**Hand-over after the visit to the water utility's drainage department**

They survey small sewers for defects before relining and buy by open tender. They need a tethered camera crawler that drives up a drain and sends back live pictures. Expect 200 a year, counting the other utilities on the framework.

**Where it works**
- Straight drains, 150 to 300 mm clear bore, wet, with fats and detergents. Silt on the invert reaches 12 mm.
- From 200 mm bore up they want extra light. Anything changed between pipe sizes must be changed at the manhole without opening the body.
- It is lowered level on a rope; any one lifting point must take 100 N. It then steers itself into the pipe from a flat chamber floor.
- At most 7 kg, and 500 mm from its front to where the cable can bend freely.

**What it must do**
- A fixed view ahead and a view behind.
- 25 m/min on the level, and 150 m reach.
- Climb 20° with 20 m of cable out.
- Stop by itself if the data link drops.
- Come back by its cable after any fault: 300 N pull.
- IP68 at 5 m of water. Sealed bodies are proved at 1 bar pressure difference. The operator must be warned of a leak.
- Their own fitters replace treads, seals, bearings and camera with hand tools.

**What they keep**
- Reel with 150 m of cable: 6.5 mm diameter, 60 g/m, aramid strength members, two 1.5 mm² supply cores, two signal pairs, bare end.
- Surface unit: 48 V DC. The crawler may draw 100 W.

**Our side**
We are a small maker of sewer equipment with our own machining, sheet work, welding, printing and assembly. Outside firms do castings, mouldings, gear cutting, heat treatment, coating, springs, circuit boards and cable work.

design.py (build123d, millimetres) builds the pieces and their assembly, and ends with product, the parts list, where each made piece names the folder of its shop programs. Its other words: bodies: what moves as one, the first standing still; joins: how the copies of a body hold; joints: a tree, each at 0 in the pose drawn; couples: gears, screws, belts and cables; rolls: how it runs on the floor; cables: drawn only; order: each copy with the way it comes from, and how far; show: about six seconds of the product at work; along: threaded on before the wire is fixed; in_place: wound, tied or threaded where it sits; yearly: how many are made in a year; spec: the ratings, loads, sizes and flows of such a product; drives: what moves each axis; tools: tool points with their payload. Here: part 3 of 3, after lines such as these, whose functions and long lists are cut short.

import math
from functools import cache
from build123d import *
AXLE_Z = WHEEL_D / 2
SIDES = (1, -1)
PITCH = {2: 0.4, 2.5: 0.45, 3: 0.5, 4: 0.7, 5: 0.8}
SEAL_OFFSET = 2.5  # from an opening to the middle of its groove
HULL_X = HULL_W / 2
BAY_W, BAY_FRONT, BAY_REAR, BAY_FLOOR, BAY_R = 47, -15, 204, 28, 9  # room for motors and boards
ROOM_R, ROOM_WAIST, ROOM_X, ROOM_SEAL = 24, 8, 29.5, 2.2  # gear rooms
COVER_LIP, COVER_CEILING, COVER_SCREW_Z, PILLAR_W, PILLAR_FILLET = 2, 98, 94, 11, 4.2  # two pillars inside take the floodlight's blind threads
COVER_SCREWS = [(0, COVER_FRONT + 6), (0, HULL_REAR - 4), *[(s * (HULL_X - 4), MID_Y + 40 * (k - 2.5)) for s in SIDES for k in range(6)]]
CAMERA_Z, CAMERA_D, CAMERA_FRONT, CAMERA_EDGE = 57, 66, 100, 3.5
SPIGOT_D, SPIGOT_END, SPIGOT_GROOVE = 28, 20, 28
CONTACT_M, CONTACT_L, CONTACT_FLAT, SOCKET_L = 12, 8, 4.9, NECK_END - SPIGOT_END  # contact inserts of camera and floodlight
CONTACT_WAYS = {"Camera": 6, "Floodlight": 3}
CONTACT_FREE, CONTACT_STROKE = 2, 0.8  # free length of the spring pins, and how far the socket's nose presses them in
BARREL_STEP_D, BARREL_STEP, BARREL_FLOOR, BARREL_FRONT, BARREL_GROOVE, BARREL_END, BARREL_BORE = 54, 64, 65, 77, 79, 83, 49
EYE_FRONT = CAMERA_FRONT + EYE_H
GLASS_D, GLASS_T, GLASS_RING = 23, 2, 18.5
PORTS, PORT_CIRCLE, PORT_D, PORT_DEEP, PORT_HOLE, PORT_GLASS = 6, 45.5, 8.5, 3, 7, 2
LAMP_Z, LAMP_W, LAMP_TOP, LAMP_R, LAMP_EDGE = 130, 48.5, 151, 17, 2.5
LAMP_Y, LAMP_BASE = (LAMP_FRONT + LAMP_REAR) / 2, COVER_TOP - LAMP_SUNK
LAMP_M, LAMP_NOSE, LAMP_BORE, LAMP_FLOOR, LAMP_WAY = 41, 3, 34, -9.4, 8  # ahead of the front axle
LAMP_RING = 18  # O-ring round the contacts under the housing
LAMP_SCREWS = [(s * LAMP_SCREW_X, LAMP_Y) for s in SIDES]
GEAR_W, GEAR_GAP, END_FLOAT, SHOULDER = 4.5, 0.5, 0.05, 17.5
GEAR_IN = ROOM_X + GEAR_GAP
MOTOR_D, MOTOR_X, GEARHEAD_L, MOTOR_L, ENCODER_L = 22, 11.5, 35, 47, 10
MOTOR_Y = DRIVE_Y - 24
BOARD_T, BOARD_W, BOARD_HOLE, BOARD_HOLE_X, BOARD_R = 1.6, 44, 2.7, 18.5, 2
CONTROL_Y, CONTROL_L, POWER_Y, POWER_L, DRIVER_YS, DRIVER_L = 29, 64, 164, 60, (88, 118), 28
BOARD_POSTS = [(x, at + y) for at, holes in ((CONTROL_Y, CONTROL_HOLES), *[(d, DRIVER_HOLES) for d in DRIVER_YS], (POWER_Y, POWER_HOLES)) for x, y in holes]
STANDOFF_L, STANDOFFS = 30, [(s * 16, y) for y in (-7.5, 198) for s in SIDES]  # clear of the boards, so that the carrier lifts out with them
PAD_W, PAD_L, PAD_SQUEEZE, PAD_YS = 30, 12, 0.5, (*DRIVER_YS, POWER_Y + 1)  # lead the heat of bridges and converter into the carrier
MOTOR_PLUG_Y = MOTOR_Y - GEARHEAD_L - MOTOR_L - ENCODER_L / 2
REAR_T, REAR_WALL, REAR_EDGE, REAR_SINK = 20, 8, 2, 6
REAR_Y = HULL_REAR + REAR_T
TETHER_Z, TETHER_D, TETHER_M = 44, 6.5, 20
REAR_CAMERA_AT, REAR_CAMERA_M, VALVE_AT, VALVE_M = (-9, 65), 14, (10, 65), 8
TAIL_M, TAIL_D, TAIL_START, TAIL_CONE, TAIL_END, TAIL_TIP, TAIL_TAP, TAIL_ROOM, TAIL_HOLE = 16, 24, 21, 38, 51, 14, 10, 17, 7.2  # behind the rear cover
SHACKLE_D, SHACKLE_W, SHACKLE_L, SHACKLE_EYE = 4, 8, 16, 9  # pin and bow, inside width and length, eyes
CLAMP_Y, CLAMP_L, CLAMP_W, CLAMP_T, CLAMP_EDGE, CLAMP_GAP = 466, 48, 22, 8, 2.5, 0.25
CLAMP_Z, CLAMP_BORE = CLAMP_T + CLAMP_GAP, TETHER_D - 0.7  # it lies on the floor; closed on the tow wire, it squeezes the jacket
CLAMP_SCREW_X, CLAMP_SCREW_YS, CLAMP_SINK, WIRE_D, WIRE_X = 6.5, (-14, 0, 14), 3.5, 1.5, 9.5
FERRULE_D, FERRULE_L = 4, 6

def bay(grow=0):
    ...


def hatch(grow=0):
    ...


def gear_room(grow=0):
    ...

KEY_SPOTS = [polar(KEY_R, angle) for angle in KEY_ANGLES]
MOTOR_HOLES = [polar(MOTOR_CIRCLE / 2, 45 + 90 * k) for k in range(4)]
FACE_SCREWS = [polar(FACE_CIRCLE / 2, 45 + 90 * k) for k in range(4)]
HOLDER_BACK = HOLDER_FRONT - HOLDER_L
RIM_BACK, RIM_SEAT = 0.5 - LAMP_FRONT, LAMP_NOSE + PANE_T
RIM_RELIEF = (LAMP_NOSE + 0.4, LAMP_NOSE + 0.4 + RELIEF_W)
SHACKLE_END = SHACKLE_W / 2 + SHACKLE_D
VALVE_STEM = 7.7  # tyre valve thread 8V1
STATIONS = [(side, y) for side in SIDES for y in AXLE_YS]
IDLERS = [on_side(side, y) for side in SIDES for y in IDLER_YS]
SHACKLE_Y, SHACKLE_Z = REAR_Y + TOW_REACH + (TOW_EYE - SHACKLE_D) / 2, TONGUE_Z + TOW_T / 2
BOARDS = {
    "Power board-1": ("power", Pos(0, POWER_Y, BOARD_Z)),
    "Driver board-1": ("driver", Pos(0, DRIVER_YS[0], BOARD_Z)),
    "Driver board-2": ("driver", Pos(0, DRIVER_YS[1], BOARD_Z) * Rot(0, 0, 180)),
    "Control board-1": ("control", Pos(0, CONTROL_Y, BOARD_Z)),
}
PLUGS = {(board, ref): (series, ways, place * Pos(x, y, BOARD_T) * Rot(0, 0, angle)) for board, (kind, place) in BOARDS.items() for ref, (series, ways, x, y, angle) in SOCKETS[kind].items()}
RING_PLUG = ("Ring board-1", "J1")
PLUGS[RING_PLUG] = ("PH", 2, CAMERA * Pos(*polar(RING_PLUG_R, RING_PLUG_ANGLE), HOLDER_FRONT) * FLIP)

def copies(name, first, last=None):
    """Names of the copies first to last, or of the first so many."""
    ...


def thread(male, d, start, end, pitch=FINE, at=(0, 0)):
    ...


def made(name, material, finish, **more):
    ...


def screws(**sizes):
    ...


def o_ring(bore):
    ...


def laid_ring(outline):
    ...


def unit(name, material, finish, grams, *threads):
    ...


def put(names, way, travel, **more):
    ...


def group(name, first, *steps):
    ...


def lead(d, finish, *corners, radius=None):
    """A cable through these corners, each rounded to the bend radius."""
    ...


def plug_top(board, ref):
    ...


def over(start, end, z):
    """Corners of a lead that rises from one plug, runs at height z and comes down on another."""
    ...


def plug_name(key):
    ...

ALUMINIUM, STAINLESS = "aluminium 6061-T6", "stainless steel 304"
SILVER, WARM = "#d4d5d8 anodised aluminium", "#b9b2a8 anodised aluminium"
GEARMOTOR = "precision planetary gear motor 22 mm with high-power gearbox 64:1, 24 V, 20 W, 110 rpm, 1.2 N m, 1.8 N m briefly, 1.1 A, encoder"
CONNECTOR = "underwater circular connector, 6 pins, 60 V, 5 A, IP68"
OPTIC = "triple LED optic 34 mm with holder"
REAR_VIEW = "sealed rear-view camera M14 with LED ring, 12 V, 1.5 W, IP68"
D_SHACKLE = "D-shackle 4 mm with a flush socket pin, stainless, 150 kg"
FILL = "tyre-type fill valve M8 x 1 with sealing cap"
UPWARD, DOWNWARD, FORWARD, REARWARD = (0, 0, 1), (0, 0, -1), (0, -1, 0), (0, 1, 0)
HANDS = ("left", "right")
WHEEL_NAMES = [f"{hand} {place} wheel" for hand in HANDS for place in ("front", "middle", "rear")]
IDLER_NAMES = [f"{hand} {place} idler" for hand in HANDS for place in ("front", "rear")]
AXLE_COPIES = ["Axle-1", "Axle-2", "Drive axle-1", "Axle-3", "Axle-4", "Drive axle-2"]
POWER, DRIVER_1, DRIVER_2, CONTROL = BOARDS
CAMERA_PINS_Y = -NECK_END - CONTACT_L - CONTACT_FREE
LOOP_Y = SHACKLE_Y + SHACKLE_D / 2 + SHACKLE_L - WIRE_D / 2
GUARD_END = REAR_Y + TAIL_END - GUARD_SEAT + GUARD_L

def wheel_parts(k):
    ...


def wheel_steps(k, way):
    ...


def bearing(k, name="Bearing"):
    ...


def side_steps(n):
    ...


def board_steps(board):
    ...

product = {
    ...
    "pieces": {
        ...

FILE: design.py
        **made("Floodlight bezel", ALUMINIUM, "#121213 anodised aluminium", threads=[thread(False, LAMP_M, RIM_BACK, RIM_RELIEF[0])]),
        **made("Board carrier", ALUMINIUM, "aluminium"),
        **made("Power board", "FR4", "green"),
        **made("Driver board", "FR4", "green"),
        **made("Control board", "FR4", "green"),
        **made("Ring board", "FR4", "white"),
        **made("Floodlight board", "FR4", "white"),
        **made("Tow eye", STAINLESS, "stainless steel"),
        **made("Plug tail", "stainless steel 303", "stainless steel"),
        **made("Bend guard", STAINLESS, "stainless steel"),
        **made("Tether clamp", ALUMINIUM, SILVER),
        **screws(Plate_screw="ISO10642 M3x8", Cover_screw="ISO4762 M3x10", Front_screw="ISO4762 M3x12", Rear_screw="ISO4762 M3x20", Spool_screw="ISO7380 M5x12", Retainer_screw="ISO7380 M3x6",
                 Motor_screw="ISO4762 M2.5x6", Bracket_screw="ISO4762 M3x8", Disc_screw="ISO4762 M2.5x8", Wheel_screw="ISO7380 M5x10", Holder_screw="ISO4762 M2x20", Module_screw="ISO4762 M2x6",
                 LED_board_screw="ISO4762 M2x6", Floodlight_screw="ISO4762 M4x40", Face_screw="ISO4762 M2.5x20", Carrier_screw="ISO7380 M3x8", Board_screw="ISO7380 M2.5x8", Tow_screw="ISO7380 M4x10", Clamp_screw="ISO4762 M3x12"),
        "Side O-ring": laid_ring(gear_room(ROOM_SEAL)),
        "Top O-ring": laid_ring(bay(SEAL_OFFSET)),
        "Rear O-ring": laid_ring(hatch(SEAL_OFFSET)),
        "Front O-ring": o_ring(25.5),
        "Neck O-ring": o_ring(17.5),
        "Face O-ring": o_ring(52.5),
        "Lens O-ring": o_ring(GLASS_RING),
        "Window O-ring": o_ring(LAMP_BORE + 0.5),
        "Floodlight O-ring": o_ring(LAMP_RING),
        # An axle's two bearings are located crosswise: one outer ring by the hull's lip, the other by the side plate. All bearings are sealed, with C3 clearance for their tight inner rings.
        "Bearing inner ring": {"bought": "BEARING 6802"},
        "Bearing outer ring": {"bought": "BEARING 6802"},
        "Pinion bearing inner ring": {"bought": "BEARING 6900"},
        "Pinion bearing outer ring": {"bought": "BEARING 6900"},
        "Retainer washer": unit("large or penny washer ISO7093 M3, 9 x 0.8, zinc steel", "mild steel", "zinc steel", 0.35),
        "Shaft seal": unit("rotary pressure seal 12 x 22 x 6, type BAB, nbr, stainless spring, 10 bar", "rubber", "black rubber", 4),
        "X-ring": unit("X-ring AS568-014, 12.42 x 1.78, nbr 70, for rotary duty to 10 bar", "rubber NBR", "black rubber", 0.15),
        "Idler pin": unit("hardened dowel pin 6 m6 x 12, steel, DIN 6325", "hardened steel", "steel", 2.6),
        "Bracket dowel": {"bought": "ISO2338 3x8"},
        "Key pin": {"bought": "ISO2338 2x5"},
        "Face dowel": {"bought": "ISO2338 2x5"},
        "Bevel clip": {"bought": "DIN6799 6"},
        "Snap ring": unit("round wire snap ring DIN 7993 A20, on a shaft 20, wire 2", "stainless spring steel 301", "stainless steel", 1.5),
        "Bevel wheel": unit("mitre gear, module 1, 20 teeth, hardened steel, bore 8 with two flats", "hardened steel", "blackened steel", 7),
        "Bevel pinion": unit("mitre gear, module 1, 20 teeth, hardened steel, D-bore 6, hub ground to 10 k6", "hardened steel", "blackened steel", 9),
        "Gearhead": unit(GEARMOTOR, "steel", "steel", 78, *[thread(False, 2.5, 0, -5, PITCH[2.5], at) for at in MOTOR_HOLES]),
        "Motor": unit(GEARMOTOR, "steel", "blackened steel", 100),
        "Motor shaft": unit(GEARMOTOR, "steel C45", "steel", 5.5),
        "Standoff": unit("male-female hexagon standoff M3 x 30 + 6, 5.5 across flats, brass", "brass", "brass", 6.7, thread(True, 3, -0.75, -6, PITCH[3]), thread(False, 3, STANDOFF_L, STANDOFF_L - 6, PITCH[3])),
        "Potting": unit("two-part polyurethane cable potting resin", "polyurethane resin", "#2b2622 plastic", 1.5),
        "Shackle": unit(D_SHACKLE, "stainless steel 316", "stainless steel", 6, thread(False, SHACKLE_D, -SHACKLE_END, -SHACKLE_W / 2, PITCH[4])),
        "Shackle pin": unit(D_SHACKLE, "stainless steel 316", "stainless steel", 1.6, thread(True, SHACKLE_D, -SHACKLE_END, -SHACKLE_W / 2, PITCH[4])),
        "Ferrule": unit("crimped stop ferrule for 1.5 mm wire rope, tinned copper", "copper", "tin", 0.6),
        "Tether sleeve": unit("cable sleeve 6.5 bore, thin wall, polychloroprene", "rubber", "black rubber", 0.6),
        "Thermal pad": unit("soft thermal gap pad 30 x 12 x 3.5, 3 W/mK, insulating, tacky on one side", "silicone", "#7fa6c9 plastic", 3.5),
        "Desiccant": unit("self-adhesive silica gel cartridge 10 g", "polyester", "#e6e1d2 plastic", 12),
        "Camera drier": unit("self-adhesive silica gel pad 0.5 g", "polyester", "#e6e1d2 plastic", 0.6),
        **{f"{series}{ways} plug": unit(f"JST {series} header with keyed plug, {ways} ways, {3 if series == 'XH' else 2} A", "PA66", "white plastic", 0.2 * ways) for series, ways, place in PLUGS.values()},
        "Lens window": unit("sapphire window 23 x 2", "glass", "clear", 3.3),
        "Port window": unit("glass window 8.4 x 2", "glass", "clear", 0.3),
        "Floodlight window": unit("toughened glass window 39 x 3", "glass", "clear", 9),
        "Ring LED": unit("white LED 3535, 3 V, 0.5 W", "ceramic", "#d8c880 plastic", 0.05),
        "Flood LED": unit("white LED 3535, 3 V, 1 W", "ceramic", "#cdd04a plastic", 0.05),
        "Triple optic": unit(OPTIC, "acrylic", "#c3c94f plastic", 3),
        "Optic holder": unit(OPTIC, "PC", "white plastic", 1.5),
        "Camera module": unit("board camera 26 mm, 2 megapixels, M12 lens, 12 V, 1.2 W", "FR4 and glass", "black plastic", 14),
        **{f"{name} plug": unit(f"contact insert 12 mm with a flat and {ways} spring pins, 1.4 mm travel, 2 A", "brass and PEEK", "gold", 4) for name, ways in CONTACT_WAYS.items()},
        **{f"{name} socket": unit(f"sealed bulkhead contact insert M12 x 1, {ways} concentric contacts, 2 A", "brass and glass", "nickel", 7, thread(True, CONTACT_M, 0, SOCKET_L)) for name, ways in CONTACT_WAYS.items()},
        # The three sockets, the rear camera and the fill valve come with an O-ring under the flange, which is left undrawn
        "Rear camera": unit(REAR_VIEW, "stainless steel", "stainless steel", 16, thread(True, REAR_CAMERA_M, -18, 0)),
        "Rear window": unit(REAR_VIEW, "glass", "#14161c plastic", 0.4),
        "Fill valve": unit(FILL, "brass", "brass", 9, thread(True, VALVE_M, -REAR_WALL, 0), thread(True, VALVE_STEM, 4, 13, 0.794)),
        "Valve cap": unit(FILL, "brass", "brass", 3, thread(False, VALVE_STEM, 6, 13, 0.794)),
        "Tether socket": unit("bulkhead socket M20 x 1 for " + CONNECTOR, "stainless steel", "stainless steel", 42, thread(True, TETHER_M, -12, 0), thread(True, 22, 3, 13)),
        "Tether plug": unit("cable plug for " + CONNECTOR, "stainless steel", "stainless steel", 28, thread(True, TAIL_M, TAIL_START, TAIL_START + TAIL_TAP - 2)),
        "Coupling nut": unit("cable plug for " + CONNECTOR, "stainless steel", "stainless steel", 22, thread(False, 22, 5, 15)),
    },
    "bodies": {
        "hull": ["Hull-1"],
        **{name: [AXLE_COPIES[k], f"Bearing inner ring-{k + 1}", f"Bearing inner ring-{k + 7}", f"Wheel screw-{k + 1}", *wheel_parts(k + 1),
                  *([f"Bevel wheel-{k // 3 + 1}", f"Bevel clip-{k // 3 + 1}"] if "rear" in name else [])] for k, name in enumerate(WHEEL_NAMES)},
        **{name: [f"Idler-{k}", f"Idler bush-{k}"] for k, name in enumerate(IDLER_NAMES, 1)},
        **{f"{hand} motor": [f"Motor shaft-{k}", f"Bevel pinion-{k}", f"Pinion bearing inner ring-{k}"] for k, hand in enumerate(HANDS, 1)},
    },
    # The wheel screws are tightened to 3 N m, which puts 100 MPa on the 30 mm2 of each hub's seat. Mitre and spur teeth run in EP grease.
    # Screws, standoffs and the lens bezel go in with threadlocker, the wheel and floodlight screws with a nylon patch; only their threads are listed
    "joins": [
        *[[f"Bearing inner ring-{k + 1}", AXLE_COPIES[k % 6], "press"] for k in range(12)],
        *[[f"Pinion bearing inner ring-{k}", f"Bevel pinion-{k}", "press"] for k in (1, 2)],
        *[[f"Shaft seal-{k + 1}", f"Side plate-{k // 3 + 1}", "press"] for k in range(6)],
        *[[pin, "Hull-1", "press"] for pin in copies("Idler pin", 4) + ["Bracket dowel-1"]],
        *[[f"Idler bush-{k}", f"Idler-{k}", "press"] for k in range(1, 5)],
        *[[f"Bevel clip-{k}", f"Drive axle-{k}", "snap"] for k in (1, 2)],
        *[[pin, "Front plate-1", "press"] for pin in copies("Key pin", len(KEY_SPOTS))],
        ["Face dowel-1", "Camera face-1", "press"],
        ["Snap ring-1", "Camera barrel-1", "snap"],
        *[[window, "Camera face-1", "glue"] for window in copies("Port window", PORTS)],
        *[[led, "Ring board-1", "solder"] for led in copies("Ring LED", PORTS)],
        *[[led, "Floodlight board-1", "solder"] for led in copies("Flood LED", 3)],
        *[[plug_name(key), key[0], "solder"] for key in PLUGS],
        ["Triple optic-1", "Floodlight board-1", "glue"],
        ["Desiccant-1", "Hull-1", "glue"],
        *[[pad, "Board carrier-1", "glue"] for pad in copies("Thermal pad", len(PAD_YS))],
        ["Camera plug-1", "Camera barrel-1", "glue"],
        ["Camera drier-1", "Camera barrel-1", "glue"],
        ["Floodlight plug-1", "Floodlight housing-1", "glue"],
        ["Bend guard-1", "Plug tail-1", "glue"],
        ["Tether sleeve-1", "Plug tail-1", "glue"],
        ["Potting-1", "Plug tail-1", "glue"],
    ],
    "joints": [
        *[{"name": name, "type": "hinge", "on": "hull", "moves": name, "at": [side * HULL_X, y, AXLE_Z], "axis": [1, 0, 0]} for name, (side, y) in zip(WHEEL_NAMES, STATIONS)],
        *[{"name": name, "type": "hinge", "on": "hull", "moves": name, "at": list((place * Pos(0, 0, GEAR_IN + GEAR_W / 2)).position), "axis": [1, 0, 0]} for name, place in zip(IDLER_NAMES, IDLERS)],
        *[{"name": f"{hand} motor", "type": "hinge", "on": "hull", "moves": f"{hand} motor", "at": [side * MOTOR_X, MOTOR_Y, AXLE_Z], "axis": [0, 1, 0]} for hand, side in zip(HANDS, SIDES)],
    ],
    "couples": [
        couple for n, hand in enumerate(HANDS) for couple in (
            {"follows": f"{hand} motor", "drive": f"{hand} rear wheel", "ratio": SIDES[n], "between": [f"Bevel pinion-{n + 1}", f"Bevel wheel-{n + 1}"]},
            {"follows": f"{hand} rear idler", "drive": f"{hand} rear wheel", "ratio": -1, "between": [f"Idler-{2 * n + 2}", f"Drive axle-{n + 1}"]},
            {"follows": f"{hand} middle wheel", "drive": f"{hand} rear idler", "ratio": -1, "between": [f"Axle-{2 * n + 2}", f"Idler-{2 * n + 2}"]},
            {"follows": f"{hand} front idler", "drive": f"{hand} middle wheel", "ratio": -1, "between": [f"Idler-{2 * n + 1}", f"Axle-{2 * n + 2}"]},
            {"follows": f"{hand} front wheel", "drive": f"{hand} front idler", "ratio": -1, "between": [f"Axle-{2 * n + 1}", f"Idler-{2 * n + 1}"]},
        )
    ],
    # The gearhead gives 1.2 N m, of which the mitre gears pass 1.1. The drivers' limit of 1.5 A sets the peak: 1.6 N m at the gearhead, which bears 1.8 briefly.
    "drives": [{"joint": f"{hand} rear wheel", "by": [f"Gearhead-{k}", f"Motor shaft-{k}"], "rated": 1.1, "peak": 1.5, "speed": 660, "brake": False} for k, hand in enumerate(HANDS, 1)],
    "tools": [{"on": "Camera face-1", "at": [0, -EYE_FRONT, CAMERA_Z], "payload_kg": 0}],
    "rolls": {"along": list(FORWARD), "wheels": [[name, f"Tyre-{k}"] for k, name in enumerate(WHEEL_NAMES, 1)]},

    # Rails:
    #   48 V, 3 A: surface unit, tether (two cores of 1.5 mm2, 3.5 ohm over 150 m), rear socket, power board J1, fuse. The stop button at the surface cuts this rail, and with it both drives.
    #     With all lamps lit, rated running takes 70 W (1.7 A, 42 V at the crawler); both motors at their limit and full speed take 90 W (2.3 A, 40 V).
    #   24 V, 5 A: power board converter U1; J2 and J3 to the drivers, which take 3 A together at most. U1 stops if the line falls to 27 V.
    # 12 V, 1 A: power board converter U2, fed from the 48 V; J4 to the control board, both cameras, the LED ring and the floodlight's driver.
    #   3.3 V, 0.08 A: control board regulator; controller, RS-485, video driver, inclinometer, pressure sensor, and the encoders through the driver boards. Each current sensor has a regulator of its own.
    # Loads:
    #   Each motor (1.1 A rated, 1.5 A peak) and its encoder: driver board J1, six cores of 0.34 mm2. The bridge brakes by shorting the winding, and stops when the keep-alive message fails.
    #   Driver inputs, encoder outputs and motor current: driver J3 to control board J2 (left) and J3 (right). The controller allows more than 1.1 A for 5 s, and cuts a stalled side after 1 s.
    #   Front camera and LED ring (0.2 A, dimmed by Q1): control board J4, bulkhead contacts, two leads with plugs in the barrel.
    #   Floodlight (0.3 A from converter U7, off while the floodlight is off its seat): control board J5, bulkhead contacts in the top cover. The third core, on the outermost contact, reads the water probe against the lamp's return; it is ignored while the floodlight is off its seat. Rear camera and its lights: control board J6.
    #   Video: control board switch U6 and line driver U8, balanced on a twisted pair of its own, to a differential receiver at the surface. Line voltage: power board divider, J4, control board.
    #   Suppressors D1 (RS-485) and D2 (video) clamp both of the tether's pairs at control board J1.
    "cables": [
        # The tether bows aside between plug and clamp, so that the tow wire takes the pull.
        lead(TETHER_D, "#f2601c plastic", (0, REAR_Y + TAIL_START + TAIL_TAP - 2, TETHER_Z), (0, GUARD_END + 16, TETHER_Z), (-28, GUARD_END + 50, 30), (0, CLAMP_Y - CLAMP_L / 2 - 16, CLAMP_Z),
             (0, CLAMP_Y, CLAMP_Z), (0, CLAMP_Y + CLAMP_L / 2 + 16, CLAMP_Z), (-12, CLAMP_Y + 83, TETHER_D / 2 + 1), (-45, CLAMP_Y + 128, TETHER_D / 2 + 1), radius=24),
        # The tow wire's loop hangs in the shackle, so that it comes off with the plug.
        lead(WIRE_D, "stainless steel", *[(s * x, y, z) for s in SIDES for x, y, z in [(WIRE_X, CLAMP_Y + CLAMP_L / 2 + FERRULE_L + 2, CLAMP_Z), (WIRE_X, CLAMP_Y, CLAMP_Z), (WIRE_X, CLAMP_Y - CLAMP_L, CLAMP_Z),
                                                                                       (5.5, LOOP_Y + 15, SHACKLE_Z), (5.5, LOOP_Y, SHACKLE_Z)][::s]]),
        lead(3, "orange plastic", (0, REAR_Y - 12, TETHER_Z), (0, BAY_REAR - 5.5, TETHER_Z), (0, BAY_REAR - 5.5, 90), (*plug_top(POWER, "J1")[:2], 90), plug_top(POWER, "J1")),
        lead(2.4, "red plastic", *over(plug_top(POWER, "J2"), plug_top(DRIVER_1, "J2"), 88)),
        lead(2.4, "red plastic", *over(plug_top(POWER, "J3"), plug_top(DRIVER_2, "J2"), 88)),
        # The 12 V lead has nine-way plugs with one way empty, so that it fits no socket of the drivers' 3.3 V leads.
        lead(3, "grey plastic", *over(plug_top(POWER, "J4"), plug_top(CONTROL, "J1"), 96)),
        lead(2.2, "blue plastic", *over(plug_top(DRIVER_1, "J3"), plug_top(CONTROL, "J2"), 84)),
        lead(2.2, "blue plastic", *over(plug_top(DRIVER_2, "J3"), plug_top(CONTROL, "J3"), 92)),
        *[lead(3, "black plastic", *over((side * MOTOR_X, MOTOR_PLUG_Y, AXLE_Z + MOTOR_D / 2 + 2), plug_top(driver, "J1"), 88)) for side, driver in zip(SIDES, (DRIVER_1, DRIVER_2))],
        lead(2.6, "grey plastic", (0, 3 - SPIGOT_END, CAMERA_Z), (0, BAY_FRONT + 7.5, CAMERA_Z), (0, BAY_FRONT + 7.5, 87), (*plug_top(CONTROL, "J4")[:2], 87), plug_top(CONTROL, "J4")),
        # The floodlight's lead has a loop that lets the top cover be laid aside.
        lead(2, "red plastic", (0, LAMP_Y, COVER_CEILING - 3), (0, LAMP_Y, 85), (2, 100, 85), (18, 100, 85), (*plug_top(CONTROL, "J5")[:2], 85), plug_top(CONTROL, "J5")),
        lead(2, "red plastic", (0, -LAMP_FLOOR, LAMP_Z), (0, LAMP_Y, LAMP_Z), (0, LAMP_Y, LAMP_BASE + CONTACT_FREE + CONTACT_L)),
        lead(2, "yellow plastic", (REAR_CAMERA_AT[0], REAR_Y - 18, REAR_CAMERA_AT[1]), (REAR_CAMERA_AT[0], BAY_REAR - 6, REAR_CAMERA_AT[1]), (REAR_CAMERA_AT[0], BAY_REAR - 6, 95),
             *[(plug_top(CONTROL, "J6")[0], y, z) for y, z in ((POWER_Y, 95), (60, 95), (44, 85))], (*plug_top(CONTROL, "J6")[:2], 85), plug_top(CONTROL, "J6")),
        # The insert comes with its two leads, whose plugs pass through the neck. Their loops let the face be lifted and unplugged.
        lead(1.6, "grey plastic", (0, CAMERA_PINS_Y, CAMERA_Z), *[(x, -BARREL_FLOOR - y, CAMERA_Z + z) for x, y, z in ((0, 4, 0), (16, 4, 0), (16, 6, 14))],
             *[(0, BOARD_T + 1.5 - HOLDER_BACK, CAMERA_Z + z) for z in (14, 2)]),
        lead(1.6, "red plastic", (0, CAMERA_PINS_Y, CAMERA_Z - 2.5), *[(x, -BARREL_FLOOR - y, CAMERA_Z + z) for x, y, z in ((0, 5, -2.5), (-16, 5, -5), (-14, 5, -18))],
             (0, -BARREL_FLOOR - 5, plug_top(*RING_PLUG)[2]), plug_top(*RING_PLUG)),
    ],
    "order": [
        {"put": ["Hull-1"]},
        *side_steps(0),
        *side_steps(1),
        group("motors", "Motor bracket-1", *[put([f"Gearhead-{k}", f"Motor-{k}", f"Motor shaft-{k}"], FORWARD, 25) for k in (1, 2)], put(copies("Motor screw", 8), REARWARD, 35),
              *[step for k in (1, 2) for step in (group(f"pinion {k}", f"Bevel pinion-{k}", put(bearing(k, "Pinion bearing"), FORWARD, 12)), put(f"@pinion {k}", REARWARD, 35))],
              put("Retainer washer-1", UPWARD, 15), put("Retainer screw-1", REARWARD, 30)),
        put("Bracket dowel-1", UPWARD, 70),
        {"put": ["@motors"], "path": [[0, -8, 0], [0, 0, 70]]},
        put(copies("Bracket screw", 2), UPWARD, 70),
        put(copies("Standoff", len(STANDOFFS)), UPWARD, 75),
        put("Desiccant-1", UPWARD, 70),
        group("electronics", "Board carrier-1", put(copies("Thermal pad", len(PAD_YS)), UPWARD, 10), *[step for board in BOARDS for step in board_steps(board)],
              put(copies("Board screw", len(BOARD_POSTS)), UPWARD, 20)),
        put("@electronics", UPWARD, 40),
        put(copies("Carrier screw", len(STANDOFFS)), UPWARD, 45),
        group("rear", "Rear cover-1", put("Tether socket-1", REARWARD, 20), put(["Rear camera-1", "Rear window-1"], REARWARD, 25), put(["Fill valve-1", "Valve cap-1"], REARWARD, 15),
              put("Tow eye-1", REARWARD, 25), put(copies("Tow screw", 2), REARWARD, 30)),
        put("Rear O-ring-1", REARWARD, 10),
        put("@rear", REARWARD, 15),
        put(copies("Rear screw", 4), REARWARD, 35),
        group("front", "Front plate-1", put(copies("Key pin", len(KEY_SPOTS)), FORWARD, 30), put("Camera socket-1", REARWARD, 15), put("Front O-ring-1", REARWARD, 20)),
        put("@front", FORWARD, 25),
        put(copies("Front screw", 4), FORWARD, 25),
        group("lamp board", "Floodlight board-1", put(copies("Flood LED", 3), FORWARD, 10)),
        group("floodlight", "Floodlight housing-1", put("@lamp board", FORWARD, 20), put(copies("LED board screw", 2), FORWARD, 20), put(["Triple optic-1", "Optic holder-1"], FORWARD, 20),
              put("Window O-ring-1", FORWARD, 10), put("Floodlight window-1", FORWARD, 10), put("Floodlight bezel-1", FORWARD, 20), put("Floodlight plug-1", DOWNWARD, 15),
              put("Floodlight O-ring-1", DOWNWARD, 10)),
        group("top", "Top cover-1", put("Floodlight socket-1", DOWNWARD, 25)),
        put("Top O-ring-1", UPWARD, 10),
        put("@top", UPWARD, 20),
        put(copies("Cover screw", len(COVER_SCREWS)), UPWARD, 75),
        put("@floodlight", UPWARD, 10),
        put(copies("Floodlight screw", len(LAMP_SCREWS)), UPWARD, 60),
        group("LED ring", "Ring board-1", put(copies("Ring LED", PORTS), FORWARD, 10), put(plug_name(RING_PLUG), REARWARD, 15)),
        group("camera head", "Camera face-1", put("Face dowel-1", REARWARD, 10), put(copies("Port window", PORTS), FORWARD, 10), put("Lens O-ring-1", FORWARD, 15), put("Lens window-1", FORWARD, 15), put("Lens bezel-1", FORWARD, 15),
              put("@LED ring", REARWARD, 25), put("Camera holder-1", REARWARD, 25), put(copies("Holder screw", 4), REARWARD, 30), put("Camera module-1", REARWARD, 30),
              put(copies("Module screw", 4), REARWARD, 15)),
        group("camera", "Camera barrel-1", put("Camera plug-1", REARWARD, 15), put("Camera drier-1", FORWARD, 25), put("Face O-ring-1", FORWARD, 15), put("@camera head", FORWARD, 25),
              put(copies("Face screw", len(FACE_SCREWS)), REARWARD, 30), put("Camera collar-1", REARWARD, 35), put("Snap ring-1", REARWARD, 20), put("Neck O-ring-2", REARWARD, 15), put("Neck O-ring-1", REARWARD, 15)),
        put("@camera", FORWARD, 30),
        *[step for k, (side, y) in enumerate(STATIONS, 1) for step in (*wheel_steps(k, (side, 0, 0)), put(f"Wheel screw-{k}", (side, 0, 0), 15))],
        group("tether end", ["Tether plug-1", "Coupling nut-1"], put("Plug tail-1", REARWARD, 15), put("Tether sleeve-1", REARWARD, 20), put("Bend guard-1", REARWARD, 65),
              {"put": ["Potting-1"], "in_place": "poured"}),
        put("@tether end", REARWARD, 20),
        group("clamp", "Tether clamp-2", put("Tether clamp-1", UPWARD, 10), put(copies("Clamp screw", 3), UPWARD, 20), put(copies("Clamp screw", 4, 6), DOWNWARD, 20)),
        put("@clamp", UPWARD, 20),
        put(copies("Ferrule", 2), REARWARD, 10),
        put("Shackle-1", REARWARD, 20),
        put("Shackle pin-1", DOWNWARD, 20),
    ],
    "show": [{"light": True, "seconds": 0.8}, {"move": {"roll": 400}, "seconds": 3}, {"move": {"roll": 0}, "seconds": 2.4}],
    # The mass is an estimate from crawlers of this size. Hull and camera are filled to 0.7 bar, from a regulator with its own relief valve, and proved at 1.
    "spec": {
        "grams": 6000, "volts": 48, "watts": 100, "ip": 68,
        "loads": [{"on": "Tow eye-1", "newtons": 300, "way": list(REARWARD)}, {"on": "Lifting spool-1", "newtons": 100, "way": list(UPWARD)}, {"in": "Hull-1", "bar": 1}, {"in": "Camera barrel-1", "bar": 1}],
    },
}
